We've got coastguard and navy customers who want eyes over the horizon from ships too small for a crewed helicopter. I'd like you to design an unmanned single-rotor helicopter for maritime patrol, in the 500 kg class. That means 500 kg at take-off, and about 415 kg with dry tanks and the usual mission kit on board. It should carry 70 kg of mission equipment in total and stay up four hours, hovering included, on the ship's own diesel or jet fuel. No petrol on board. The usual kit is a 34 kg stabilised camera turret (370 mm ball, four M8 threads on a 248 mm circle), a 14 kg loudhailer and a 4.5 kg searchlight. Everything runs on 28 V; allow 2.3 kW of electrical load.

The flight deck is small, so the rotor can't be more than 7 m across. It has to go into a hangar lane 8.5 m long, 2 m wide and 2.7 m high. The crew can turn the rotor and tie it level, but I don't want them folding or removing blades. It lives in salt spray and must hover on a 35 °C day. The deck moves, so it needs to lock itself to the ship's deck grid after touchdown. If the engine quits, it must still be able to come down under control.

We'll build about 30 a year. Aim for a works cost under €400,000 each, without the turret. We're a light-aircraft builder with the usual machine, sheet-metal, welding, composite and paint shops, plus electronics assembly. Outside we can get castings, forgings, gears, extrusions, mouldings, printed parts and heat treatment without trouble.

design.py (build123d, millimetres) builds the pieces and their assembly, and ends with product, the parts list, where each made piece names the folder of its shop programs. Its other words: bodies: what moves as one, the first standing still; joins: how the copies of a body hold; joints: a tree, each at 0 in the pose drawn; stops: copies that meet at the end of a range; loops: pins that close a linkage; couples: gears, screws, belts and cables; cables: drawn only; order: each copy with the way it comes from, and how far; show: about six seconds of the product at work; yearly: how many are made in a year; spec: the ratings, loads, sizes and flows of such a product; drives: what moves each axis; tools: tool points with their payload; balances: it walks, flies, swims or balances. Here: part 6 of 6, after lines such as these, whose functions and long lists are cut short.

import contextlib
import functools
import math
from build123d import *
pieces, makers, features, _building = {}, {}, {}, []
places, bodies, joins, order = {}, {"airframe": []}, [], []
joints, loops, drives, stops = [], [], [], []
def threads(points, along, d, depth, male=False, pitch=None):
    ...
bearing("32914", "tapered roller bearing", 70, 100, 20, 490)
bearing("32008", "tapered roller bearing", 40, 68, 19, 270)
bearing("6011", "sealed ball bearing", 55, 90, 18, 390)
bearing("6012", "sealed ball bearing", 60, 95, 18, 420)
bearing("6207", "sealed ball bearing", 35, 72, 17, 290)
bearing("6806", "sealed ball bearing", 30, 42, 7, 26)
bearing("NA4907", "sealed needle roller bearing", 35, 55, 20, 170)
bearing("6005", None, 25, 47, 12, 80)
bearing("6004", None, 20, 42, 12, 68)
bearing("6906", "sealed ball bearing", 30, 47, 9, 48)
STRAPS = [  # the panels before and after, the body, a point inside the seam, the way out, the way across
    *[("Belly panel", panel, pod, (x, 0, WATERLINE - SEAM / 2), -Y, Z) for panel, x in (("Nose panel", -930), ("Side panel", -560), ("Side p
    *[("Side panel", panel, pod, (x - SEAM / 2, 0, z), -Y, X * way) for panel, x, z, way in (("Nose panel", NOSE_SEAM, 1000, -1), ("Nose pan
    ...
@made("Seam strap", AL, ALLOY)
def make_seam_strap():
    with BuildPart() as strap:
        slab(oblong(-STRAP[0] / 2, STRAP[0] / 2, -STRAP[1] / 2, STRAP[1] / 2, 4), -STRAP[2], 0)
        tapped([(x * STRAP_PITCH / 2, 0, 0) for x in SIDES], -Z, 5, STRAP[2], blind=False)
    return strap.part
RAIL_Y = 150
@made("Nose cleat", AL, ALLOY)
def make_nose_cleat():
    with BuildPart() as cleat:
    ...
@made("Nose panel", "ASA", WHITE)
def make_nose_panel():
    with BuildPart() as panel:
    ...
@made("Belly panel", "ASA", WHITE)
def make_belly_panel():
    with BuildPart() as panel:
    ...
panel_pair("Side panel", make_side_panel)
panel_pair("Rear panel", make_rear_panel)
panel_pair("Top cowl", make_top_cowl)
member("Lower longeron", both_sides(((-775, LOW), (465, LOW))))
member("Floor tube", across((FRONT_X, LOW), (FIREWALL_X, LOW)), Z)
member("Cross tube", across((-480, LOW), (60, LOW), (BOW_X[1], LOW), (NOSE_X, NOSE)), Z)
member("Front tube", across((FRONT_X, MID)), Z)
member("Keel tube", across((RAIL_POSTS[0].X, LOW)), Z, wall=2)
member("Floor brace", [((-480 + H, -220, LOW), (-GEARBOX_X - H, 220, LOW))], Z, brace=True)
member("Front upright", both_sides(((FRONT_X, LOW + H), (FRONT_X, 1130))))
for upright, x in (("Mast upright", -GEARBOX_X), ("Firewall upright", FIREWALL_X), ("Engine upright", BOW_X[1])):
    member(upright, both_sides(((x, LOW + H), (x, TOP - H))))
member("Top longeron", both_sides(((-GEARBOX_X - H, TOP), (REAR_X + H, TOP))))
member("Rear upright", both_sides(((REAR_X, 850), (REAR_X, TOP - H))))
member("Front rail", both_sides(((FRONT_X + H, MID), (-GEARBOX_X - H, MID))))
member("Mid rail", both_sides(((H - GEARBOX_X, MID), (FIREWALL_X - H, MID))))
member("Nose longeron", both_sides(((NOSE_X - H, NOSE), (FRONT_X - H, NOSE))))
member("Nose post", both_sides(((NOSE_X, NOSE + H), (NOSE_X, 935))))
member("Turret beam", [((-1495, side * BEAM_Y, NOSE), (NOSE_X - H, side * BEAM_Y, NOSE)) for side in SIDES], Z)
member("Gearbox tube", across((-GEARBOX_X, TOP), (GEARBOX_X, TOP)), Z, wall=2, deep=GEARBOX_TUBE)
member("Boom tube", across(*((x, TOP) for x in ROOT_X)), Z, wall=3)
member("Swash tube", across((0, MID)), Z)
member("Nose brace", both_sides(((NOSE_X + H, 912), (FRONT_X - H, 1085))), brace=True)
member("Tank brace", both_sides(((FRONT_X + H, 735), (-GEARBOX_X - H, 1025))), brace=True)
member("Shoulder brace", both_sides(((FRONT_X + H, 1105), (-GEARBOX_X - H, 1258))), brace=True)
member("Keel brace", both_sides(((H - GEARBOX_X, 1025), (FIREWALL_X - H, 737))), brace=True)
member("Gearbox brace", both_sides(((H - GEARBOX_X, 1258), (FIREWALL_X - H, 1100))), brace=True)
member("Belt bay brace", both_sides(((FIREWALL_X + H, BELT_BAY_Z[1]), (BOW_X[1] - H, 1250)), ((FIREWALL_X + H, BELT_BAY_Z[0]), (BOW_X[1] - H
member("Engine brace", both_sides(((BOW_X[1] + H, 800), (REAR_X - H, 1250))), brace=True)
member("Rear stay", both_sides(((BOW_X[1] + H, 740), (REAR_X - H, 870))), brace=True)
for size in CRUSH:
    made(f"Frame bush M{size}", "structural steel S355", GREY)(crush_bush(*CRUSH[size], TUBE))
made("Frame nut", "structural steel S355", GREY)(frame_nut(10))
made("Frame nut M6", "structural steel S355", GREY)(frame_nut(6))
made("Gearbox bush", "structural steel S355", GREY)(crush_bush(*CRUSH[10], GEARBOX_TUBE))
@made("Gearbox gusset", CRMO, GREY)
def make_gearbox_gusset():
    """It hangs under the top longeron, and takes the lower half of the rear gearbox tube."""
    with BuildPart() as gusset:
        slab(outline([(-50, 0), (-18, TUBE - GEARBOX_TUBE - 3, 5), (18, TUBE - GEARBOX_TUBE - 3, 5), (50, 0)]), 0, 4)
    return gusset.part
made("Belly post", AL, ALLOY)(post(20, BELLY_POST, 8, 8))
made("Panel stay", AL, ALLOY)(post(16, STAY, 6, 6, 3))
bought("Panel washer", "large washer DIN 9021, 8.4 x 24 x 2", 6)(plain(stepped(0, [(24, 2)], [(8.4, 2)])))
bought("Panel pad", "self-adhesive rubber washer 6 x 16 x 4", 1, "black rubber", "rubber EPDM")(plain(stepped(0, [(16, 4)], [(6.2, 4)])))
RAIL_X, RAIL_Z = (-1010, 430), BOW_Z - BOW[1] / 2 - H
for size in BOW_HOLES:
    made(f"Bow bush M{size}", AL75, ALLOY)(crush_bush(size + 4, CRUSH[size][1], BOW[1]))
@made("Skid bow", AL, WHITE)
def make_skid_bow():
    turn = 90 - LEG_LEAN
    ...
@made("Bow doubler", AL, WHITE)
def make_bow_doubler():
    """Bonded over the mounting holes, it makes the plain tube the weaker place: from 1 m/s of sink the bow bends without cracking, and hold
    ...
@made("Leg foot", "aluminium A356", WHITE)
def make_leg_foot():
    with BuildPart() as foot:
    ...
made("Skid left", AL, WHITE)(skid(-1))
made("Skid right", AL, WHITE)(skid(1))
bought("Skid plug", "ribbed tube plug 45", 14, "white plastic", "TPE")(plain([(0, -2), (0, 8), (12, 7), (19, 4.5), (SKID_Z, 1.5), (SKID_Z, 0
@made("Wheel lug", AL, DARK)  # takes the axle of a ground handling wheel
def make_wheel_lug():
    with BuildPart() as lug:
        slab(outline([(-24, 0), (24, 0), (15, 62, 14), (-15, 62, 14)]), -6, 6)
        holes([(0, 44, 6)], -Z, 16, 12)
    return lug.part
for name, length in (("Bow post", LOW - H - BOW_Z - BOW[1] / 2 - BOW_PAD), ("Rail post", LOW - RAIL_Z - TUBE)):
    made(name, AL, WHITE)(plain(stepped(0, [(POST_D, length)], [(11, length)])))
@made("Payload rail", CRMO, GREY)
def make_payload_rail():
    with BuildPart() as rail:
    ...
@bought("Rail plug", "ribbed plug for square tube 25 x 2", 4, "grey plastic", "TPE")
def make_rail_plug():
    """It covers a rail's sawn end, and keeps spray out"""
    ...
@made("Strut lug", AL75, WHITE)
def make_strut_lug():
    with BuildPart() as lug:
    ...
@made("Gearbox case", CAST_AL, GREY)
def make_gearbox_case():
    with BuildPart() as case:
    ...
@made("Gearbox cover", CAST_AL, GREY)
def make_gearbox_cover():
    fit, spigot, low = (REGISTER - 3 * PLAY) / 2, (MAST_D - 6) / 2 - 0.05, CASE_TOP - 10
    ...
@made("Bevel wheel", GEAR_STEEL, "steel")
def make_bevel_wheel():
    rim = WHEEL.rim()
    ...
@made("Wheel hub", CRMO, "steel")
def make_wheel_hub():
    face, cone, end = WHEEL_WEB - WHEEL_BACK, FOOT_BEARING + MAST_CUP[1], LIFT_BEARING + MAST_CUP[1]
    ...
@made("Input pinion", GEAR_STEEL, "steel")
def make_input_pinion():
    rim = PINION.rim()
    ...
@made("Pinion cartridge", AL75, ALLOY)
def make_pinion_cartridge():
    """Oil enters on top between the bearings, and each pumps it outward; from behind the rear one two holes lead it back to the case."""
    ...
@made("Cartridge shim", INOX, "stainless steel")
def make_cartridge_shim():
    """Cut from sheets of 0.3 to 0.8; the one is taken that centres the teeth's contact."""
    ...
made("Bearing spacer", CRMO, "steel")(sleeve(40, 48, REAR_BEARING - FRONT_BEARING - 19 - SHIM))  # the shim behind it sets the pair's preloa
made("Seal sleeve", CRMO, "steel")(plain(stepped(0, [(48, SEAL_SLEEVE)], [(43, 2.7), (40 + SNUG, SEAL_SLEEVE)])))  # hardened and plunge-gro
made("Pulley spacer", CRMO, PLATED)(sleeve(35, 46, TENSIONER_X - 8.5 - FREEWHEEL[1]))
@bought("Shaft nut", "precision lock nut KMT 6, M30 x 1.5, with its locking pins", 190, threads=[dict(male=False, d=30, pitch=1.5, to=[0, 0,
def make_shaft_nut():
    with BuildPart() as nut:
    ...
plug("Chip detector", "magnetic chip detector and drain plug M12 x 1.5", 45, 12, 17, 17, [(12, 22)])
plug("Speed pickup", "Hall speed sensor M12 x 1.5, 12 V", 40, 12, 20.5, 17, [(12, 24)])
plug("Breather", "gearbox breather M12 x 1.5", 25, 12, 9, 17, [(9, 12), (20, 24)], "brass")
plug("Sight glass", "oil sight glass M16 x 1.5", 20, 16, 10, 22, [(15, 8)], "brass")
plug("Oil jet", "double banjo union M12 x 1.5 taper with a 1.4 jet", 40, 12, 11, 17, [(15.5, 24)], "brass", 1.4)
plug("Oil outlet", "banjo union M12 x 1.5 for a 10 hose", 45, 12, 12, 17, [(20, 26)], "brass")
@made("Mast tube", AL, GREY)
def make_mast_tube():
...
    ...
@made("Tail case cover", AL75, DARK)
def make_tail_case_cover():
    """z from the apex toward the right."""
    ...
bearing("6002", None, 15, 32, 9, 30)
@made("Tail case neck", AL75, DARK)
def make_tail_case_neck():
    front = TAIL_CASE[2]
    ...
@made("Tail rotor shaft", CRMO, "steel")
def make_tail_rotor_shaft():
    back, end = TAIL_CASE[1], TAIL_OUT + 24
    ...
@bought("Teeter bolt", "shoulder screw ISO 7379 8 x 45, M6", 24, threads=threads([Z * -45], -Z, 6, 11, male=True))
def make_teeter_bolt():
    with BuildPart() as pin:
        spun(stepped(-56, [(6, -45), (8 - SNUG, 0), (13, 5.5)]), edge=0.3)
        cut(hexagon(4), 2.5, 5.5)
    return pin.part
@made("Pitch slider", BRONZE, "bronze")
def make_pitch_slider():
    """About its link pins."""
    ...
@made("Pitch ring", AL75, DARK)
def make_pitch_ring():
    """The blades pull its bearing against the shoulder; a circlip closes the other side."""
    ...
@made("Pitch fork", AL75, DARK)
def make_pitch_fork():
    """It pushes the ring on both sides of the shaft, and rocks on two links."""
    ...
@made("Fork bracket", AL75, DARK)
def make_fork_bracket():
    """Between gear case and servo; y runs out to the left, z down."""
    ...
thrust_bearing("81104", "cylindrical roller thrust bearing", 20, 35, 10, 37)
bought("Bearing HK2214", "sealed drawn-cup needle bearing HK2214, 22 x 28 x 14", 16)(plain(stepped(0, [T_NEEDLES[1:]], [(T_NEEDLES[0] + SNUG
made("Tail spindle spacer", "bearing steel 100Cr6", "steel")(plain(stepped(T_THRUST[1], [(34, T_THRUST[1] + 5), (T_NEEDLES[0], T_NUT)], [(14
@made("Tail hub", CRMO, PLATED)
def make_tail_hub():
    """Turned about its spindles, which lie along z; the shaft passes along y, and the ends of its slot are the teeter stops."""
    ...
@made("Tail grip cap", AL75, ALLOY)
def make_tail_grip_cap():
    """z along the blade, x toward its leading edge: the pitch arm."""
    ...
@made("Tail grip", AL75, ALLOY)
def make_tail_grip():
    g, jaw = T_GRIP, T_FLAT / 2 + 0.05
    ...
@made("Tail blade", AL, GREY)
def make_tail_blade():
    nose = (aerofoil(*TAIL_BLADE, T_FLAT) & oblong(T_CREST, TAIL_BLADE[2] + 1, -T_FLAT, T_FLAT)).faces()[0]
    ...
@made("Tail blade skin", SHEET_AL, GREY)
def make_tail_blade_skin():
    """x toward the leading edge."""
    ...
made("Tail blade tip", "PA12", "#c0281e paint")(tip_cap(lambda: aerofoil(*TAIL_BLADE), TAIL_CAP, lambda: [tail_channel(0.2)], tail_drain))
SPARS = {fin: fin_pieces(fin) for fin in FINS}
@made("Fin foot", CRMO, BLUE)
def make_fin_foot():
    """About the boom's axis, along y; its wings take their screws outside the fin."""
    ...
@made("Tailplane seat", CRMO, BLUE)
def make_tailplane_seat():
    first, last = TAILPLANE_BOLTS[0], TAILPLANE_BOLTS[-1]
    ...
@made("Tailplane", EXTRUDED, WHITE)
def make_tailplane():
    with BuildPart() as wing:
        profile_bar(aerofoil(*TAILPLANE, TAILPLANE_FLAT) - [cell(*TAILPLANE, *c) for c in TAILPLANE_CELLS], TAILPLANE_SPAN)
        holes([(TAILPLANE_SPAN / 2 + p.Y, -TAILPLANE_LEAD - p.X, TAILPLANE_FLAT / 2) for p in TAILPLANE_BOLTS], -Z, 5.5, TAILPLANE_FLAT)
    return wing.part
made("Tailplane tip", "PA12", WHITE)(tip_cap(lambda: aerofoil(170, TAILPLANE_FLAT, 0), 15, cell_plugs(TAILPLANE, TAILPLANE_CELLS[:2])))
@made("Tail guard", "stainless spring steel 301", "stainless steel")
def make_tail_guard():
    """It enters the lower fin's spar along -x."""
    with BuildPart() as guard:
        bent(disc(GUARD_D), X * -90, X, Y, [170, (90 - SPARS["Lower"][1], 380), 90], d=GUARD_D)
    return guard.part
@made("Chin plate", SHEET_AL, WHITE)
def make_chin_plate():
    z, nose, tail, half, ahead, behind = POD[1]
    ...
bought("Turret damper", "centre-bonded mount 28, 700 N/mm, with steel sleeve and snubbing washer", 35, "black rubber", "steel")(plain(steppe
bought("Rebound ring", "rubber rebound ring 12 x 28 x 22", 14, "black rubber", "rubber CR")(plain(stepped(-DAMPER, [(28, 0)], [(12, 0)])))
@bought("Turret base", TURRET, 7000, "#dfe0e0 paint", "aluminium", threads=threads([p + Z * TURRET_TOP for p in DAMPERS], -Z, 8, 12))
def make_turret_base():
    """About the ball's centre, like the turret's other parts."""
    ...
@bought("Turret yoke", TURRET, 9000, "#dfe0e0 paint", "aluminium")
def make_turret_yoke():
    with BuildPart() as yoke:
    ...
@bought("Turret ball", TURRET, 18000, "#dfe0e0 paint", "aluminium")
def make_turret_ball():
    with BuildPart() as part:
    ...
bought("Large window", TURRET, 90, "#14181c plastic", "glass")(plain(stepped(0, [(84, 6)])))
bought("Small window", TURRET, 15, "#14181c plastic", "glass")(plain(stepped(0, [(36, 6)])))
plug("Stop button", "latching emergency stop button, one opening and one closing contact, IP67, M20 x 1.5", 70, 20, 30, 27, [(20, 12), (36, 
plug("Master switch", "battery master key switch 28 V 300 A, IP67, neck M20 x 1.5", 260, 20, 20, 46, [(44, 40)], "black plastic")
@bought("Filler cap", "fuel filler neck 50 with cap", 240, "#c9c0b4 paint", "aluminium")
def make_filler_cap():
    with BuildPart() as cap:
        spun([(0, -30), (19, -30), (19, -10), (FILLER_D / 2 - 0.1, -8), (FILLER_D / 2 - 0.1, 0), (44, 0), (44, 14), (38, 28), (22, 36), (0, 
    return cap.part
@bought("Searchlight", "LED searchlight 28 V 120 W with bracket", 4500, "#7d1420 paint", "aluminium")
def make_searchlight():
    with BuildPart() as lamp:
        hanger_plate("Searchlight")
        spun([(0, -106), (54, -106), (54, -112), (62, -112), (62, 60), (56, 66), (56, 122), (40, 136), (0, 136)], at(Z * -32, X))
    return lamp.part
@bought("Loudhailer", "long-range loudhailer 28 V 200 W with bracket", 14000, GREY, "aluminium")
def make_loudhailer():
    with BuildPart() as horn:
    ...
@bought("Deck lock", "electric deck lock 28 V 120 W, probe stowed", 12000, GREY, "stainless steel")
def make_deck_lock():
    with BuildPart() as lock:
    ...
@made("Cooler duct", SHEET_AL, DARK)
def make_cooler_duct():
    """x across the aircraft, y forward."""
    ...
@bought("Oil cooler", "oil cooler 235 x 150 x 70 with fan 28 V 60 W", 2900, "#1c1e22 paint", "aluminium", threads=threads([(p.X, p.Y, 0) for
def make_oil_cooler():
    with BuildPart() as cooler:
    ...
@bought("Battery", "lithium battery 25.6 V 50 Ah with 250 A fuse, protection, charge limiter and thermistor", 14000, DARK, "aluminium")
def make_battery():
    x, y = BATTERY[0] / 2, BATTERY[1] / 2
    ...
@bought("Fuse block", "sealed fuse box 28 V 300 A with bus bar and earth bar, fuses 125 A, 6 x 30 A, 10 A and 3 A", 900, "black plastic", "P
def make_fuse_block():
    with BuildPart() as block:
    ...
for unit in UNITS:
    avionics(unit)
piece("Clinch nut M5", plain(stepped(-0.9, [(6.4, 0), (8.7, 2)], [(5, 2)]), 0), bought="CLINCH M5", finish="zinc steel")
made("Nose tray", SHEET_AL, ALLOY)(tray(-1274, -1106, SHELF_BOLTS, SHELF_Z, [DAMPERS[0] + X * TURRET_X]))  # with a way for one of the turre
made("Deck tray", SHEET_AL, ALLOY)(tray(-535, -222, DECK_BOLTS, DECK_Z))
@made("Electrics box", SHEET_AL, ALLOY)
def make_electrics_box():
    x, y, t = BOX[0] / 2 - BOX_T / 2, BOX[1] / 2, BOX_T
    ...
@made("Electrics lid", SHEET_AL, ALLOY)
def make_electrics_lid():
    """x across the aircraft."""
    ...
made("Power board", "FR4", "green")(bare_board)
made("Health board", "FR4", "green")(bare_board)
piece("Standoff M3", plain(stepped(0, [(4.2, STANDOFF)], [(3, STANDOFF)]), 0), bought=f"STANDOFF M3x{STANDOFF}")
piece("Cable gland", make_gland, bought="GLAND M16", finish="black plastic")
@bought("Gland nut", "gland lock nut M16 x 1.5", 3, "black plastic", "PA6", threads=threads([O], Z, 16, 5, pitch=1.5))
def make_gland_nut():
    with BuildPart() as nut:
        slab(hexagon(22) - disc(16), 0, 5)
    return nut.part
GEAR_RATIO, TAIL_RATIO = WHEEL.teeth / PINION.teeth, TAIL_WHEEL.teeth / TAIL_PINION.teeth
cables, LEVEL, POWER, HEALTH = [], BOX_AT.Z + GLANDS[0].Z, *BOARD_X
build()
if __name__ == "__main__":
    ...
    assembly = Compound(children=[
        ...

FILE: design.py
        *[place * makers["Frame nut M6"]() for place in places["Frame nut M6"]],  # Frame nut M6
        *[place * makers["Gearbox gusset"]() for place in places["Gearbox gusset"]],  # Gearbox gusset
        *[place * makers["Panel stay"]() for place in places["Panel stay"]],  # Panel stay
        *[place * makers["Cap screw M6x35, thread lock"]() for place in places["Cap screw M6x35, thread lock"]],  # Cap screw M6x35, thread lock
        *[place * makers["Panel pad"]() for place in places["Panel pad"]],  # Panel pad
        *[place * makers["Belly post"]() for place in places["Belly post"]],  # Belly post
        *[place * makers["Cap screw M8x40, thread lock"]() for place in places["Cap screw M8x40, thread lock"]],  # Cap screw M8x40, thread lock
        *[place * makers["Swash post"]() for place in places["Swash post"]],  # Swash post
        *[place * makers["Fuel tank"]() for place in places["Fuel tank"]],  # Fuel tank
        *[place * makers["Tank strap"]() for place in places["Tank strap"]],  # Tank strap
        *[place * makers["Tank neck"]() for place in places["Tank neck"]],  # Tank neck
        *[place * makers["Fuel pump module"]() for place in places["Fuel pump module"]],  # Fuel pump module
        *[place * makers["Firewall"]() for place in places["Firewall"]],  # Firewall
        *[place * makers["Loom grommet"]() for place in places["Loom grommet"]],  # Loom grommet
        *[place * makers["Cap screw M6x35"]() for place in places["Cap screw M6x35"]],  # Cap screw M6x35
        *[place * makers["Lock nut M6"]() for place in places["Lock nut M6"]],  # Lock nut M6
        *[place * makers["Root saddle"]() for place in places["Root saddle"]],  # Root saddle
        *[place * makers["Cap screw M8x35, thread lock"]() for place in places["Cap screw M8x35, thread lock"]],  # Cap screw M8x35, thread lock
        *[place * makers["Swash hub"]() for place in places["Swash hub"]],  # Swash hub
        *[place * makers["Swash ball race"]() for place in places["Swash ball race"]],  # Swash ball race
        *[place * makers["Swash ball"]() for place in places["Swash ball"]],  # Swash ball
        *[place * makers["Circlip 47"]() for place in places["Circlip 47"]],  # Circlip 47
        *[place * makers["Swash ring"]() for place in places["Swash ring"]],  # Swash ring
        *[place * makers["Bearing 6012 inner"]() for place in places["Bearing 6012 inner"]],  # Bearing 6012 inner
        *[place * makers["Bearing 6012 outer"]() for place in places["Bearing 6012 outer"]],  # Bearing 6012 outer
        *[place * makers["Circlip 95"]() for place in places["Circlip 95"]],  # Circlip 95
        *[place * makers["Circlip 60"]() for place in places["Circlip 60"]],  # Circlip 60
        *[place * makers["Swash star"]() for place in places["Swash star"]],  # Swash star
        *[place * makers["Cap screw M5x25, thread lock"]() for place in places["Cap screw M5x25, thread lock"]],  # Cap screw M5x25, thread lock
        *[place * makers["Stop washer"]() for place in places["Stop washer"]],  # Stop washer
        *[place * makers["Link spacer"]() for place in places["Link spacer"]],  # Link spacer
        *[place * makers["Anti-rotation link"]() for place in places["Anti-rotation link"]],  # Anti-rotation link
        *[place * makers["Thin nut M6"]() for place in places["Thin nut M6"]],  # Thin nut M6
        *[place * makers["Rod end M6"]() for place in places["Rod end M6"]],  # Rod end M6
        *[place * makers["Rod end M6 ball"]() for place in places["Rod end M6 ball"]],  # Rod end M6 ball
        *[place * makers["Cap screw M6x50"]() for place in places["Cap screw M6x50"]],  # Cap screw M6x50
        *[place * makers["Gearbox case"]() for place in places["Gearbox case"]],  # Gearbox case
        *[place * makers["Lip seal 70"]() for place in places["Lip seal 70"]],  # Lip seal 70
        *[place * makers["Shim ring 80x100"]() for place in places["Shim ring 80x100"]],  # Shim ring 80x100
        *[place * makers["Bearing 32914 inner"]() for place in places["Bearing 32914 inner"]],  # Bearing 32914 inner
        *[place * makers["Bearing 32914 outer"]() for place in places["Bearing 32914 outer"]],  # Bearing 32914 outer
        *[place * makers["Wheel hub"]() for place in places["Wheel hub"]],  # Wheel hub
        *[place * makers["O-ring 54x2.5"]() for place in places["O-ring 54x2.5"]],  # O-ring 54x2.5
        *[place * makers["Bevel wheel"]() for place in places["Bevel wheel"]],  # Bevel wheel
        *[place * makers["Cap screw M10x25, thread lock"]() for place in places["Cap screw M10x25, thread lock"]],  # Cap screw M10x25, thread lock
        *[place * makers["Input pinion"]() for place in places["Input pinion"]],  # Input pinion
        *[place * makers["Bearing 32008 inner"]() for place in places["Bearing 32008 inner"]],  # Bearing 32008 inner
        *[place * makers["Bearing 32008 outer"]() for place in places["Bearing 32008 outer"]],  # Bearing 32008 outer
        *[place * makers["Pinion cartridge"]() for place in places["Pinion cartridge"]],  # Pinion cartridge
        *[place * makers["Cartridge shim"]() for place in places["Cartridge shim"]],  # Cartridge shim
        *[place * makers["O-ring 87x3"]() for place in places["O-ring 87x3"]],  # O-ring 87x3
        *[place * makers["Bearing spacer"]() for place in places["Bearing spacer"]],  # Bearing spacer
        *[place * makers["Shim ring 40x50"]() for place in places["Shim ring 40x50"]],  # Shim ring 40x50
        *[place * makers["O-ring 39x2"]() for place in places["O-ring 39x2"]],  # O-ring 39x2
        *[place * makers["Seal sleeve"]() for place in places["Seal sleeve"]],  # Seal sleeve
        *[place * makers["Lip seal 48"]() for place in places["Lip seal 48"]],  # Lip seal 48
        *[place * makers["Oil jet"]() for place in places["Oil jet"]],  # Oil jet
        *[place * makers["Cap screw M8x25, thread lock"]() for place in places["Cap screw M8x25, thread lock"]],  # Cap screw M8x25, thread lock
        *[place * makers["Gearbox cover"]() for place in places["Gearbox cover"]],  # Gearbox cover
        *[place * makers["O-ring 295x3"]() for place in places["O-ring 295x3"]],  # O-ring 295x3
        *[place * makers["Cap screw M6x25, thread lock"]() for place in places["Cap screw M6x25, thread lock"]],  # Cap screw M6x25, thread lock
        *[place * makers["Actuator bracket"]() for place in places["Actuator bracket"]],  # Actuator bracket
        *[place * makers["Cap screw M6x40, thread lock"]() for place in places["Cap screw M6x40, thread lock"]],  # Cap screw M6x40, thread lock
        *[place * makers["Chip detector"]() for place in places["Chip detector"]],  # Chip detector
        *[place * makers["Speed pickup"]() for place in places["Speed pickup"]],  # Speed pickup
        *[place * makers["Oil outlet"]() for place in places["Oil outlet"]],  # Oil outlet
        *[place * makers["Sight glass"]() for place in places["Sight glass"]],  # Sight glass
        *[place * makers["Breather"]() for place in places["Breather"]],  # Breather
        *[place * makers["Mast tube"]() for place in places["Mast tube"]],  # Mast tube
        *[place * makers["Button screw M6x12, nylon patch"]() for place in places["Button screw M6x12, nylon patch"]],  # Button screw M6x12, nylon patch
        *[place * makers["Mast bearing housing"]() for place in places["Mast bearing housing"]],  # Mast bearing housing
        *[place * makers["Button screw M5x10, nylon patch"]() for place in places["Button screw M5x10, nylon patch"]],  # Button screw M5x10, nylon patch
        *[place * makers["Bearing 6011 inner"]() for place in places["Bearing 6011 inner"]],  # Bearing 6011 inner
        *[place * makers["Bearing 6011 outer"]() for place in places["Bearing 6011 outer"]],  # Bearing 6011 outer
        *[place * makers["Circlip 90"]() for place in places["Circlip 90"]],  # Circlip 90
        *[place * makers["Rotor shaft"]() for place in places["Rotor shaft"]],  # Rotor shaft
        *[place * makers["Rod guide"]() for place in places["Rod guide"]],  # Rod guide
        *[place * makers["Rocker carrier"]() for place in places["Rocker carrier"]],  # Rocker carrier
        *[place * makers["Fitted bolt M10x110"]() for place in places["Fitted bolt M10x110"]],  # Fitted bolt M10x110
        *[place * makers["Mast sleeve"]() for place in places["Mast sleeve"]],  # Mast sleeve
        *[place * makers["Teeter bumper"]() for place in places["Teeter bumper"]],  # Teeter bumper
        *[place * makers["Key 12x8x50"]() for place in places["Key 12x8x50"]],  # Key 12x8x50
        *[place * makers["Upper pulley"]() for place in places["Upper pulley"]],  # Upper pulley
        *[place * makers["Freewheel outer"]() for place in places["Freewheel outer"]],  # Freewheel outer
        *[place * makers["Freewheel inner"]() for place in places["Freewheel inner"]],  # Freewheel inner
        *[place * makers["Key 10x8x50"]() for place in places["Key 10x8x50"]],  # Key 10x8x50
        *[place * makers["Circlip 80"]() for place in places["Circlip 80"]],  # Circlip 80
        *[place * makers["Pulley spacer"]() for place in places["Pulley spacer"]],  # Pulley spacer
        *[place * makers["Tensioner head"]() for place in places["Tensioner head"]],  # Tensioner head
        *[place * makers["Bearing 6207 inner"]() for place in places["Bearing 6207 inner"]],  # Bearing 6207 inner
        *[place * makers["Bearing 6207 outer"]() for place in places["Bearing 6207 outer"]],  # Bearing 6207 outer
        *[place * makers["Bearing retainer"]() for place in places["Bearing retainer"]],  # Bearing retainer
        *[place * makers["Cap screw M4x10, thread lock"]() for place in places["Cap screw M4x10, thread lock"]],  # Cap screw M4x10, thread lock
        *[place * makers["Shaft nut"]() for place in places["Shaft nut"]],  # Shaft nut
        *[place * makers["Flexible coupling"]() for place in places["Flexible coupling"]],  # Flexible coupling
        *[place * makers["Fitted bolt M6x44"]() for place in places["Fitted bolt M6x44"]],  # Fitted bolt M6x44
        *[place * makers["Tensioner case"]() for place in places["Tensioner case"]],  # Tensioner case
        *[place * makers["Tensioner ram"]() for place in places["Tensioner ram"]],  # Tensioner ram
        *[place * makers["Mast head"]() for place in places["Mast head"]],  # Mast head
        *[place * makers["Teeter block"]() for place in places["Teeter block"]],  # Teeter block
        *[place * makers["Dry bush 25"]() for place in places["Dry bush 25"]],  # Dry bush 25
        *[place * makers["Hub plate"]() for place in places["Hub plate"]],  # Hub plate
        *[place * makers["Dowel 10x24"]() for place in places["Dowel 10x24"]],  # Dowel 10x24
        *[place * makers["Cap screw M10x55, thread lock"]() for place in places["Cap screw M10x55, thread lock"]],  # Cap screw M10x55, thread lock
        *[place * makers["Fitted bolt M10x88"]() for place in places["Fitted bolt M10x88"]],  # Fitted bolt M10x88
        *[place * makers["Lock nut M10"]() for place in places["Lock nut M10"]],  # Lock nut M10
        *[place * makers["Blade spindle"]() for place in places["Blade spindle"]],  # Blade spindle
        *[place * makers["Cap screw M12x40, thread lock"]() for place in places["Cap screw M12x40, thread lock"]],  # Cap screw M12x40, thread lock
        *[place * makers["Grip cap"]() for place in places["Grip cap"]],  # Grip cap
        *[place * makers["Bearing RNA4909"]() for place in places["Bearing RNA4909"]],  # Bearing RNA4909
        *[place * makers["Bearing 81208 inner"]() for place in places["Bearing 81208 inner"]],  # Bearing 81208 inner
        *[place * makers["Bearing 81208 outer"]() for place in places["Bearing 81208 outer"]],  # Bearing 81208 outer
        *[place * makers["Thrust collar"]() for place in places["Thrust collar"]],  # Thrust collar
        *[place * makers["Bearing NA4907 inner"]() for place in places["Bearing NA4907 inner"]],  # Bearing NA4907 inner
        *[place * makers["Bearing NA4907 outer"]() for place in places["Bearing NA4907 outer"]],  # Bearing NA4907 outer
        *[place * makers["Spindle washer"]() for place in places["Spindle washer"]],  # Spindle washer
        *[place * makers["Blade grip"]() for place in places["Blade grip"]],  # Blade grip
        *[place * makers["Cap screw M10x65, thread lock"]() for place in places["Cap screw M10x65, thread lock"]],  # Cap screw M10x65, thread lock
        *[place * makers["Pitch horn"]() for place in places["Pitch horn"]],  # Pitch horn
        *[place * makers["Control rod"]() for place in places["Control rod"]],  # Control rod
        *[place * makers["Pivot eye M6"]() for place in places["Pivot eye M6"]],  # Pivot eye M6
        *[place * makers["Pivot eye M6 sleeve"]() for place in places["Pivot eye M6 sleeve"]],  # Pivot eye M6 sleeve
        *[place * makers["Thin nut M8"]() for place in places["Thin nut M8"]],  # Thin nut M8
        *[place * makers["Pivot eye M8"]() for place in places["Pivot eye M8"]],  # Pivot eye M8
        *[place * makers["Pivot eye M8 sleeve"]() for place in places["Pivot eye M8 sleeve"]],  # Pivot eye M8 sleeve
        *[place * makers["Upper rocker"]() for place in places["Upper rocker"]],  # Upper rocker
        *[place * makers["Cap screw M6x30"]() for place in places["Cap screw M6x30"]],  # Cap screw M6x30
        *[place * makers["Lower rocker"]() for place in places["Lower rocker"]],  # Lower rocker
        *[place * makers["Pitch barrel"]() for place in places["Pitch barrel"]],  # Pitch barrel
        *[place * makers["Thin nut M6x0.75"]() for place in places["Thin nut M6x0.75"]],  # Thin nut M6x0.75
        *[place * makers["Rod end M6 fine"]() for place in places["Rod end M6 fine"]],  # Rod end M6 fine
        *[place * makers["Rod end M6 fine ball"]() for place in places["Rod end M6 fine ball"]],  # Rod end M6 fine ball
        *[place * makers["Cap screw M6x30, thread lock"]() for place in places["Cap screw M6x30, thread lock"]],  # Cap screw M6x30, thread lock
        *[place * makers["Scissor bracket"]() for place in places["Scissor bracket"]],  # Scissor bracket
        *[place * makers["Hinge bearing"]() for place in places["Hinge bearing"]],  # Hinge bearing

        *[place * makers["Hinge bearing sleeve"]() for place in places["Hinge bearing sleeve"]],  # Hinge bearing sleeve
        *[place * makers["Cap screw M10x70, thread lock"]() for place in places["Cap screw M10x70, thread lock"]],  # Cap screw M10x70, thread lock
        *[place * makers["Link barrel"]() for place in places["Link barrel"]],  # Link barrel
        *[place * makers["Scissor arm"]() for place in places["Scissor arm"]],  # Scissor arm
        *[place * makers["Scissor link"]() for place in places["Scissor link"]],  # Scissor link
        *[place * makers["Rod end M8"]() for place in places["Rod end M8"]],  # Rod end M8
        *[place * makers["Rod end M8 ball"]() for place in places["Rod end M8 ball"]],  # Rod end M8 ball
        *[place * makers["Fitted bolt M6x40"]() for place in places["Fitted bolt M6x40"]],  # Fitted bolt M6x40
        *[place * makers["Actuator case"]() for place in places["Actuator case"]],  # Actuator case
        *[place * makers["Actuator ram"]() for place in places["Actuator ram"]],  # Actuator ram
        *[place * makers["Actuator ball"]() for place in places["Actuator ball"]],  # Actuator ball
        *[place * makers["Firewall wing left"]() for place in places["Firewall wing left"]],  # Firewall wing left
        *[place * makers["Firewall seal"]() for place in places["Firewall seal"]],  # Firewall seal
        *[place * makers["Firewall wing right"]() for place in places["Firewall wing right"]],  # Firewall wing right
        *[place * makers["Hose grommet"]() for place in places["Hose grommet"]],  # Hose grommet
        *[place * makers["Firewall splice"]() for place in places["Firewall splice"]],  # Firewall splice
        *[place * makers["Button screw M5x10"]() for place in places["Button screw M5x10"]],  # Button screw M5x10
        *[place * makers["Lock nut M5"]() for place in places["Lock nut M5"]],  # Lock nut M5
        *[place * makers["Engine"]() for place in places["Engine"]],  # Engine
        *[place * makers["Engine output shaft"]() for place in places["Engine output shaft"]],  # Engine output shaft
        *[place * makers["Throttle lever"]() for place in places["Throttle lever"]],  # Throttle lever
        *[place * makers["Lower pulley"]() for place in places["Lower pulley"]],  # Lower pulley
        *[place * makers["Cap screw M10x20, thread lock"]() for place in places["Cap screw M10x20, thread lock"]],  # Cap screw M10x20, thread lock
        *[place * makers["Servo case"]() for place in places["Servo case"]],  # Servo case
        *[place * makers["Servo output"]() for place in places["Servo output"]],  # Servo output
        *[place * makers["Servo crank"]() for place in places["Servo crank"]],  # Servo crank
        *[place * makers["Cap screw M3x8, thread lock"]() for place in places["Cap screw M3x8, thread lock"]],  # Cap screw M3x8, thread lock
        *[place * makers["Cap screw M4x35, thread lock"]() for place in places["Cap screw M4x35, thread lock"]],  # Cap screw M4x35, thread lock
        *[place * makers["Crank rod"]() for place in places["Crank rod"]],  # Crank rod
        *[place * makers["Shoulder screw"]() for place in places["Shoulder screw"]],  # Shoulder screw
        *[place * makers["Silencer"]() for place in places["Silencer"]],  # Silencer
        *[place * makers["Cap screw M8x20, thread lock"]() for place in places["Cap screw M8x20, thread lock"]],  # Cap screw M8x20, thread lock
        *[place * makers["Cradle arm"]() for place in places["Cradle arm"]],  # Cradle arm
        *[place * makers["Engine bush"]() for place in places["Engine bush"]],  # Engine bush
        *[place * makers["Engine bush sleeve"]() for place in places["Engine bush sleeve"]],  # Engine bush sleeve
        *[place * makers["Cap screw M10x35, thread lock"]() for place in places["Cap screw M10x35, thread lock"]],  # Cap screw M10x35, thread lock
        *[place * makers["Cap screw M10x65"]() for place in places["Cap screw M10x65"]],  # Cap screw M10x65
        *[place * makers["Cap screw M10x45"]() for place in places["Cap screw M10x45"]],  # Cap screw M10x45
        *[place * makers["Drive belt"]() for place in places["Drive belt"]],  # Drive belt
        *[place * makers["Heat shield"]() for place in places["Heat shield"]],  # Heat shield
        *[place * makers["Fan plate"]() for place in places["Fan plate"]],  # Fan plate
        *[place * makers["Cap screw M6x40"]() for place in places["Cap screw M6x40"]],  # Cap screw M6x40
        *[place * makers["Bay fans"]() for place in places["Bay fans"]],  # Bay fans
        *[place * makers["Tail boom"]() for place in places["Tail boom"]],  # Tail boom
        *[place * makers["Tail gear case"]() for place in places["Tail gear case"]],  # Tail gear case
        *[place * makers["Boom end plug"]() for place in places["Boom end plug"]],  # Boom end plug
        *[place * makers["Bearing 6005 inner"]() for place in places["Bearing 6005 inner"]],  # Bearing 6005 inner
        *[place * makers["Bearing 6005 outer"]() for place in places["Bearing 6005 outer"]],  # Bearing 6005 outer
        *[place * makers["Tail input gear"]() for place in places["Tail input gear"]],  # Tail input gear
        *[place * makers["Tail shaft"]() for place in places["Tail shaft"]],  # Tail shaft
        *[place * makers["Tail rotor shaft"]() for place in places["Tail rotor shaft"]],  # Tail rotor shaft
        *[place * makers["Key 5x5x14"]() for place in places["Key 5x5x14"]],  # Key 5x5x14
        *[place * makers["Tail output gear"]() for place in places["Tail output gear"]],  # Tail output gear
        *[place * makers["Bearing 6002 inner"]() for place in places["Bearing 6002 inner"]],  # Bearing 6002 inner
        *[place * makers["Bearing 6002 outer"]() for place in places["Bearing 6002 outer"]],  # Bearing 6002 outer
        *[place * makers["Tail case cover"]() for place in places["Tail case cover"]],  # Tail case cover
        *[place * makers["Cap screw M5x12, thread lock"]() for place in places["Cap screw M5x12, thread lock"]],  # Cap screw M5x12, thread lock
        *[place * makers["Bearing 6004 inner"]() for place in places["Bearing 6004 inner"]],  # Bearing 6004 inner
        *[place * makers["Bearing 6004 outer"]() for place in places["Bearing 6004 outer"]],  # Bearing 6004 outer
        *[place * makers["Tail case neck"]() for place in places["Tail case neck"]],  # Tail case neck
        *[place * makers["Shaft hanger"]() for place in places["Shaft hanger"]],  # Shaft hanger
        *[place * makers["Bearing 6906 inner"]() for place in places["Bearing 6906 inner"]],  # Bearing 6906 inner
        *[place * makers["Bearing 6906 outer"]() for place in places["Bearing 6906 outer"]],  # Bearing 6906 outer
        *[place * makers["Shaft liner"]() for place in places["Shaft liner"]],  # Shaft liner
        *[place * makers["Boom conduit"]() for place in places["Boom conduit"]],  # Boom conduit
        *[place * makers["Boom grommet"]() for place in places["Boom grommet"]],  # Boom grommet
        *[place * makers["Fin foot"]() for place in places["Fin foot"]],  # Fin foot
        *[place * makers["Upper root rib"]() for place in places["Upper root rib"]],  # Upper root rib
        *[place * makers["Upper fin spar"]() for place in places["Upper fin spar"]],  # Upper fin spar
        *[place * makers["Upper tip rib"]() for place in places["Upper tip rib"]],  # Upper tip rib
        *[place * makers["Tailplane seat"]() for place in places["Tailplane seat"]],  # Tailplane seat
        *[place * makers["Upper fin left"]() for place in places["Upper fin left"]],  # Upper fin left
        *[place * makers["Upper fin right"]() for place in places["Upper fin right"]],  # Upper fin right
        *[place * makers["Button screw M5x12, nylon patch"]() for place in places["Button screw M5x12, nylon patch"]],  # Button screw M5x12, nylon patch
        *[place * makers["Tailplane"]() for place in places["Tailplane"]],  # Tailplane
        *[place * makers["Button screw M5x25"]() for place in places["Button screw M5x25"]],  # Button screw M5x25
        *[place * makers["Tailplane tip"]() for place in places["Tailplane tip"]],  # Tailplane tip
        *[place * makers["Lower root rib"]() for place in places["Lower root rib"]],  # Lower root rib
        *[place * makers["Lower fin spar"]() for place in places["Lower fin spar"]],  # Lower fin spar
        *[place * makers["Lower tip rib"]() for place in places["Lower tip rib"]],  # Lower tip rib
        *[place * makers["Lower fin left"]() for place in places["Lower fin left"]],  # Lower fin left
        *[place * makers["Lower fin right"]() for place in places["Lower fin right"]],  # Lower fin right
        *[place * makers["Tail guard"]() for place in places["Tail guard"]],  # Tail guard
        *[place * makers["Clamp saddle"]() for place in places["Clamp saddle"]],  # Clamp saddle
        *[place * makers["Band cap"]() for place in places["Band cap"]],  # Band cap
        *[place * makers["Cap screw M4x16, thread lock"]() for place in places["Cap screw M4x16, thread lock"]],  # Cap screw M4x16, thread lock
        *[place * makers["Satellite antenna"]() for place in places["Satellite antenna"]],  # Satellite antenna
        *[place * makers["Altimeter antenna"]() for place in places["Altimeter antenna"]],  # Altimeter antenna
        *[place * makers["Compass"]() for place in places["Compass"]],  # Compass
        *[place * makers["Altimeter"]() for place in places["Altimeter"]],  # Altimeter
        *[place * makers["Strut saddle"]() for place in places["Strut saddle"]],  # Strut saddle
        *[place * makers["Clamp cap"]() for place in places["Clamp cap"]],  # Clamp cap
        *[place * makers["Beacon"]() for place in places["Beacon"]],  # Beacon
        *[place * makers["Link antenna"]() for place in places["Link antenna"]],  # Link antenna
        *[place * makers["Stub antenna"]() for place in places["Stub antenna"]],  # Stub antenna
        *[place * makers["Key 6x6x36"]() for place in places["Key 6x6x36"]],  # Key 6x6x36
        *[place * makers["Pitch slider"]() for place in places["Pitch slider"]],  # Pitch slider
        *[place * makers["Pitch ring"]() for place in places["Pitch ring"]],  # Pitch ring
        *[place * makers["Bearing 6806 inner"]() for place in places["Bearing 6806 inner"]],  # Bearing 6806 inner
        *[place * makers["Bearing 6806 outer"]() for place in places["Bearing 6806 outer"]],  # Bearing 6806 outer
        *[place * makers["Circlip 42"]() for place in places["Circlip 42"]],  # Circlip 42
        *[place * makers["Circlip 30"]() for place in places["Circlip 30"]],  # Circlip 30
        *[place * makers["Pitch fork"]() for place in places["Pitch fork"]],  # Pitch fork
        *[place * makers["Fork bracket"]() for place in places["Fork bracket"]],  # Fork bracket
        *[place * makers["Cap screw M4x20, thread lock"]() for place in places["Cap screw M4x20, thread lock"]],  # Cap screw M4x20, thread lock
        *[place * makers["Cap screw M4x50, thread lock"]() for place in places["Cap screw M4x50, thread lock"]],  # Cap screw M4x50, thread lock
        *[place * makers["Tail hub"]() for place in places["Tail hub"]],  # Tail hub
        *[place * makers["Dry bush 8"]() for place in places["Dry bush 8"]],  # Dry bush 8
        *[place * makers["Tail grip cap"]() for place in places["Tail grip cap"]],  # Tail grip cap
        *[place * makers["Bearing HK2214"]() for place in places["Bearing HK2214"]],  # Bearing HK2214
        *[place * makers["Bearing 81104 inner"]() for place in places["Bearing 81104 inner"]],  # Bearing 81104 inner
        *[place * makers["Bearing 81104 outer"]() for place in places["Bearing 81104 outer"]],  # Bearing 81104 outer
        *[place * makers["Tail spindle spacer"]() for place in places["Tail spindle spacer"]],  # Tail spindle spacer
        *[place * makers["Lock nut M12"]() for place in places["Lock nut M12"]],  # Lock nut M12
        *[place * makers["Tail grip"]() for place in places["Tail grip"]],  # Tail grip
        *[place * makers["Tail blade"]() for place in places["Tail blade"]],  # Tail blade
        *[place * makers["Tail blade skin"]() for place in places["Tail blade skin"]],  # Tail blade skin
        *[place * makers["Tail blade tip"]() for place in places["Tail blade tip"]],  # Tail blade tip
        *[place * makers["Fitted bolt M6x32"]() for place in places["Fitted bolt M6x32"]],  # Fitted bolt M6x32
        *[place * makers["Teeter bolt"]() for place in places["Teeter bolt"]],  # Teeter bolt
        *[place * makers["Set screw M8x20, thread lock"]() for place in places["Set screw M8x20, thread lock"]],  # Set screw M8x20, thread lock
        *[place * makers["Chin plate"]() for place in places["Chin plate"]],  # Chin plate
        *[place * makers["Turret damper"]() for place in places["Turret damper"]],  # Turret damper
        *[place * makers["Rebound ring"]() for place in places["Rebound ring"]],  # Rebound ring
        *[place * makers["Stop button"]() for place in places["Stop button"]],  # Stop button
        *[place * makers["Master switch"]() for place in places["Master switch"]],  # Master switch
        *[place * makers["Nose cleat"]() for place in places["Nose cleat"]],  # Nose cleat
        *[place * makers["Button screw M5x16, nylon patch"]() for place in places["Button screw M5x16, nylon patch"]],  # Button screw M5x16, nylon patch
        *[place * makers["Button screw M6x40"]() for place in places["Button screw M6x40"]],  # Button screw M6x40
        *[place * makers["Nose tray"]() for place in places["Nose tray"]],  # Nose tray
        *[place * makers["Clinch nut M5"]() for place in places["Clinch nut M5"]],  # Clinch nut M5
        *[place * makers["Deck tray"]() for place in places["Deck tray"]],  # Deck tray
        *[place * makers["Fuse block"]() for place in places["Fuse block"]],  # Fuse block
        *[place * makers["Electrics box"]() for place in places["Electrics box"]],  # Electrics box
        *[place * makers["Standoff M3"]() for place in places["Standoff M3"]],  # Standoff M3
        *[place * makers["Power board"]() for place in places["Power board"]],  # Power board
        *[place * makers["Health board"]() for place in places["Health board"]],  # Health board
        *[place * makers["Cable gland"]() for place in places["Cable gland"]],  # Cable gland
        *[place * makers["Gland nut"]() for place in places["Gland nut"]],  # Gland nut
        *[place * makers["Electrics lid"]() for place in places["Electrics lid"]],  # Electrics lid
        *[place * makers["Radiator"]() for place in places["Radiator"]],  # Radiator
        *[place * makers["Fan duct"]() for place in places["Fan duct"]],  # Fan duct
        *[place * makers["Gear oil pump"]() for place in places["Gear oil pump"]],  # Gear oil pump
        *[place * makers["Belly panel"]() for place in places["Belly panel"]],  # Belly panel
        *[place * makers["Seam strap"]() for place in places["Seam strap"]],  # Seam strap
        *[place * makers["Panel washer"]() for place in places["Panel washer"]],  # Panel washer
        *[place * makers["Button screw M8x20, nylon patch"]() for place in places["Button screw M8x20, nylon patch"]],  # Button screw M8x20, nylon patch
        *[place * makers["Bow post"]() for place in places["Bow post"]],  # Bow post
        *[place * makers["Rail post"]() for place in places["Rail post"]],  # Rail post
        *[place * makers["Skid bow"]() for place in places["Skid bow"]],  # Skid bow
        *[place * makers["Bow bush M10"]() for place in places["Bow bush M10"]],  # Bow bush M10
        *[place * makers["Bow bush M8"]() for place in places["Bow bush M8"]],  # Bow bush M8
        *[place * makers["Bow doubler"]() for place in places["Bow doubler"]],  # Bow doubler
        *[place * makers["Payload rail"]() for place in places["Payload rail"]],  # Payload rail
        *[place * makers["Rail plug"]() for place in places["Rail plug"]],  # Rail plug
        *[place * makers["Cap screw M8x80"]() for place in places["Cap screw M8x80"]],  # Cap screw M8x80
        *[place * makers["Lock nut M8"]() for place in places["Lock nut M8"]],  # Lock nut M8
        *[place * makers["Leg foot"]() for place in places["Leg foot"]],  # Leg foot
        *[place * makers["Skid left"]() for place in places["Skid left"]],  # Skid left
        *[place * makers["Wheel lug"]() for place in places["Wheel lug"]],  # Wheel lug
        *[place * makers["Skid plug"]() for place in places["Skid plug"]],  # Skid plug
        *[place * makers["Button screw M8x65"]() for place in places["Button screw M8x65"]],  # Button screw M8x65
        *[place * makers["Strut lug"]() for place in places["Strut lug"]],  # Strut lug
        *[place * makers["Skid right"]() for place in places["Skid right"]],  # Skid right

        *[place * makers["Cap screw M8x55, thread lock"]() for place in places["Cap screw M8x55, thread lock"]],  # Cap screw M8x55, thread lock
        *[place * makers["Belly antenna"]() for place in places["Belly antenna"]],  # Belly antenna
        *[place * makers["Searchlight"]() for place in places["Searchlight"]],  # Searchlight
        *[place * makers["Loudhailer"]() for place in places["Loudhailer"]],  # Loudhailer
        *[place * makers["Deck lock"]() for place in places["Deck lock"]],  # Deck lock
        *[place * makers["Cooler duct"]() for place in places["Cooler duct"]],  # Cooler duct
        *[place * makers["Oil cooler"]() for place in places["Oil cooler"]],  # Oil cooler
        *[place * makers["Cap screw M6x12, thread lock"]() for place in places["Cap screw M6x12, thread lock"]],  # Cap screw M6x12, thread lock
        *[place * makers["Cap screw M10x140, thread lock"]() for place in places["Cap screw M10x140, thread lock"]],  # Cap screw M10x140, thread lock
        *[place * makers["Cap screw M10x160, thread lock"]() for place in places["Cap screw M10x160, thread lock"]],  # Cap screw M10x160, thread lock
        *[place * makers["Turret base"]() for place in places["Turret base"]],  # Turret base
        *[place * makers["Turret yoke"]() for place in places["Turret yoke"]],  # Turret yoke
        *[place * makers["Turret ball"]() for place in places["Turret ball"]],  # Turret ball
        *[place * makers["Large window"]() for place in places["Large window"]],  # Large window
        *[place * makers["Small window"]() for place in places["Small window"]],  # Small window
        *[place * makers["Cap screw M8x50, thread lock"]() for place in places["Cap screw M8x50, thread lock"]],  # Cap screw M8x50, thread lock
        *[place * makers["Flight computer"]() for place in places["Flight computer"]],  # Flight computer
        *[place * makers["Data link"]() for place in places["Data link"]],  # Data link
        *[place * makers["Inertial unit"]() for place in places["Inertial unit"]],  # Inertial unit
        *[place * makers["Servo controller"]() for place in places["Servo controller"]],  # Servo controller
        *[place * makers["Battery"]() for place in places["Battery"]],  # Battery
        *[place * makers["Side panel left"]() for place in places["Side panel left"]],  # Side panel left
        *[place * makers["Position light"]() for place in places["Position light"]],  # Position light
        *[place * makers["Button screw M6x20, nylon patch"]() for place in places["Button screw M6x20, nylon patch"]],  # Button screw M6x20, nylon patch
        *[place * makers["Side panel right"]() for place in places["Side panel right"]],  # Side panel right
        *[place * makers["Rear panel left"]() for place in places["Rear panel left"]],  # Rear panel left
        *[place * makers["Rear panel right"]() for place in places["Rear panel right"]],  # Rear panel right
        *[place * makers["Top cowl left"]() for place in places["Top cowl left"]],  # Top cowl left
        *[place * makers["Top cowl right"]() for place in places["Top cowl right"]],  # Top cowl right
        *[place * makers["Nose panel"]() for place in places["Nose panel"]],  # Nose panel
        *[place * makers["Filler cap"]() for place in places["Filler cap"]],  # Filler cap
        *[place * makers["Boom strut"]() for place in places["Boom strut"]],  # Boom strut
        *[place * makers["Strut end"]() for place in places["Strut end"]],  # Strut end
        *[place * makers["Blade spar"]() for place in places["Blade spar"]],  # Blade spar
        *[place * makers["Nose rod"]() for place in places["Nose rod"]],  # Nose rod
        *[place * makers["Root filler"]() for place in places["Root filler"]],  # Root filler
        *[place * makers["Balance block"]() for place in places["Balance block"]],  # Balance block
        *[place * makers["Blade skin"]() for place in places["Blade skin"]],  # Blade skin
        *[place * makers["Blade core"]() for place in places["Blade core"]],  # Blade core
        *[place * makers["Edge strip"]() for place in places["Edge strip"]],  # Edge strip
        *[place * makers["Upper doubler"]() for place in places["Upper doubler"]],  # Upper doubler
        *[place * makers["Lower doubler"]() for place in places["Lower doubler"]],  # Lower doubler
        *[place * makers["Blade tip"]() for place in places["Blade tip"]],  # Blade tip
        *[place * makers["Fitted bolt M12x80"]() for place in places["Fitted bolt M12x80"]],  # Fitted bolt M12x80
    ])


def planned_threads(name):
    """The threads of a made piece, as its features list them."""
    cuts = features.get(name, [])
    taps = [t for f in cuts if f["kind"] == "tap" for t in threads([f["at"]], f["along"], f["d"], f["depth"], pitch=f["pitch"])]
    return taps + [t for f in cuts if f["kind"] == "thread" for t in threads([f["a"]], (f["b"] - f["a"]).normalized(), f["d"], (f["b"] - f["a"]).length, f["male"], f["pitch"])]


product = {
    "name": "Unmanned single-rotor helicopter, 500 kg class",
    "yearly": 30,
    "pieces": {name: {**entry, **({"threads": found} if "folder" in entry and (found := planned_threads(name)) else {})} for name, entry in pieces.items() if name in places},
    "bodies": bodies,
    "joins": joins,
    "joints": joints,
    "loops": loops,
    "stops": stops,
    "couples": [
        {"follows": "input shaft", "drive": "main rotor", "ratio": GEAR_RATIO, "between": ["Input pinion-1", "Bevel wheel-1"]},
        {"follows": "tail rotor", "drive": "input shaft", "ratio": TAIL_RATIO, "between": ["Tail output gear-1", "Tail input gear-1"]},
        {"follows": "engine output", "drive": "input shaft", "between": ["Lower pulley-1", "Upper pulley-1"], "belt": "Drive belt-1"},
    ],
    "drives": drives,
    "cables": cables,
    "tools": [{"on": "Payload rail-1", "at": [RAIL_X[0], -RAIL_Y, RAIL_Z], "payload_kg": 70}],
    "balances": True,  # it flies; its weight lies under the mast with a full tank and 37 behind it dry, which takes 1.7 of the 12 degrees of teeter
    "order": order,
    "show": [
        {"move": {"main rotor": 360, "throttle": 25, "turret pan": -50, "turret tilt": -30}, "seconds": 1.5},
        {"move": {"main rotor": 900, "actuator 1": 6, "actuator 2": 6, "actuator 3": 6, "tail pitch": 15, "turret pan": 20, "turret tilt": -70}, "seconds": 1.5, "steady": True},
        {"move": {"main rotor": 1440, "actuator 1": 14, "actuator 2": -14, "actuator 3": 14, "tail pitch": -12, "turret pan": 60, "turret tilt": -20}, "seconds": 1.5, "steady": True},
        {"move": {"main rotor": 1800, "actuator 1": 0, "actuator 2": 0, "actuator 3": 0, "tail pitch": 0, "throttle": 0, "turret pan": 0, "turret tilt": 0}, "seconds": 1.5},
    ],
    "spec": {
        "grams": 415000,
        "size": [None, None, 2400],
        "volts": 28,
        "watts": 2300,
        "loads": [{"joint": "main rotor", "newton_metres": 1250}, {"joint": "tail rotor", "newton_metres": 28}],
    },
}
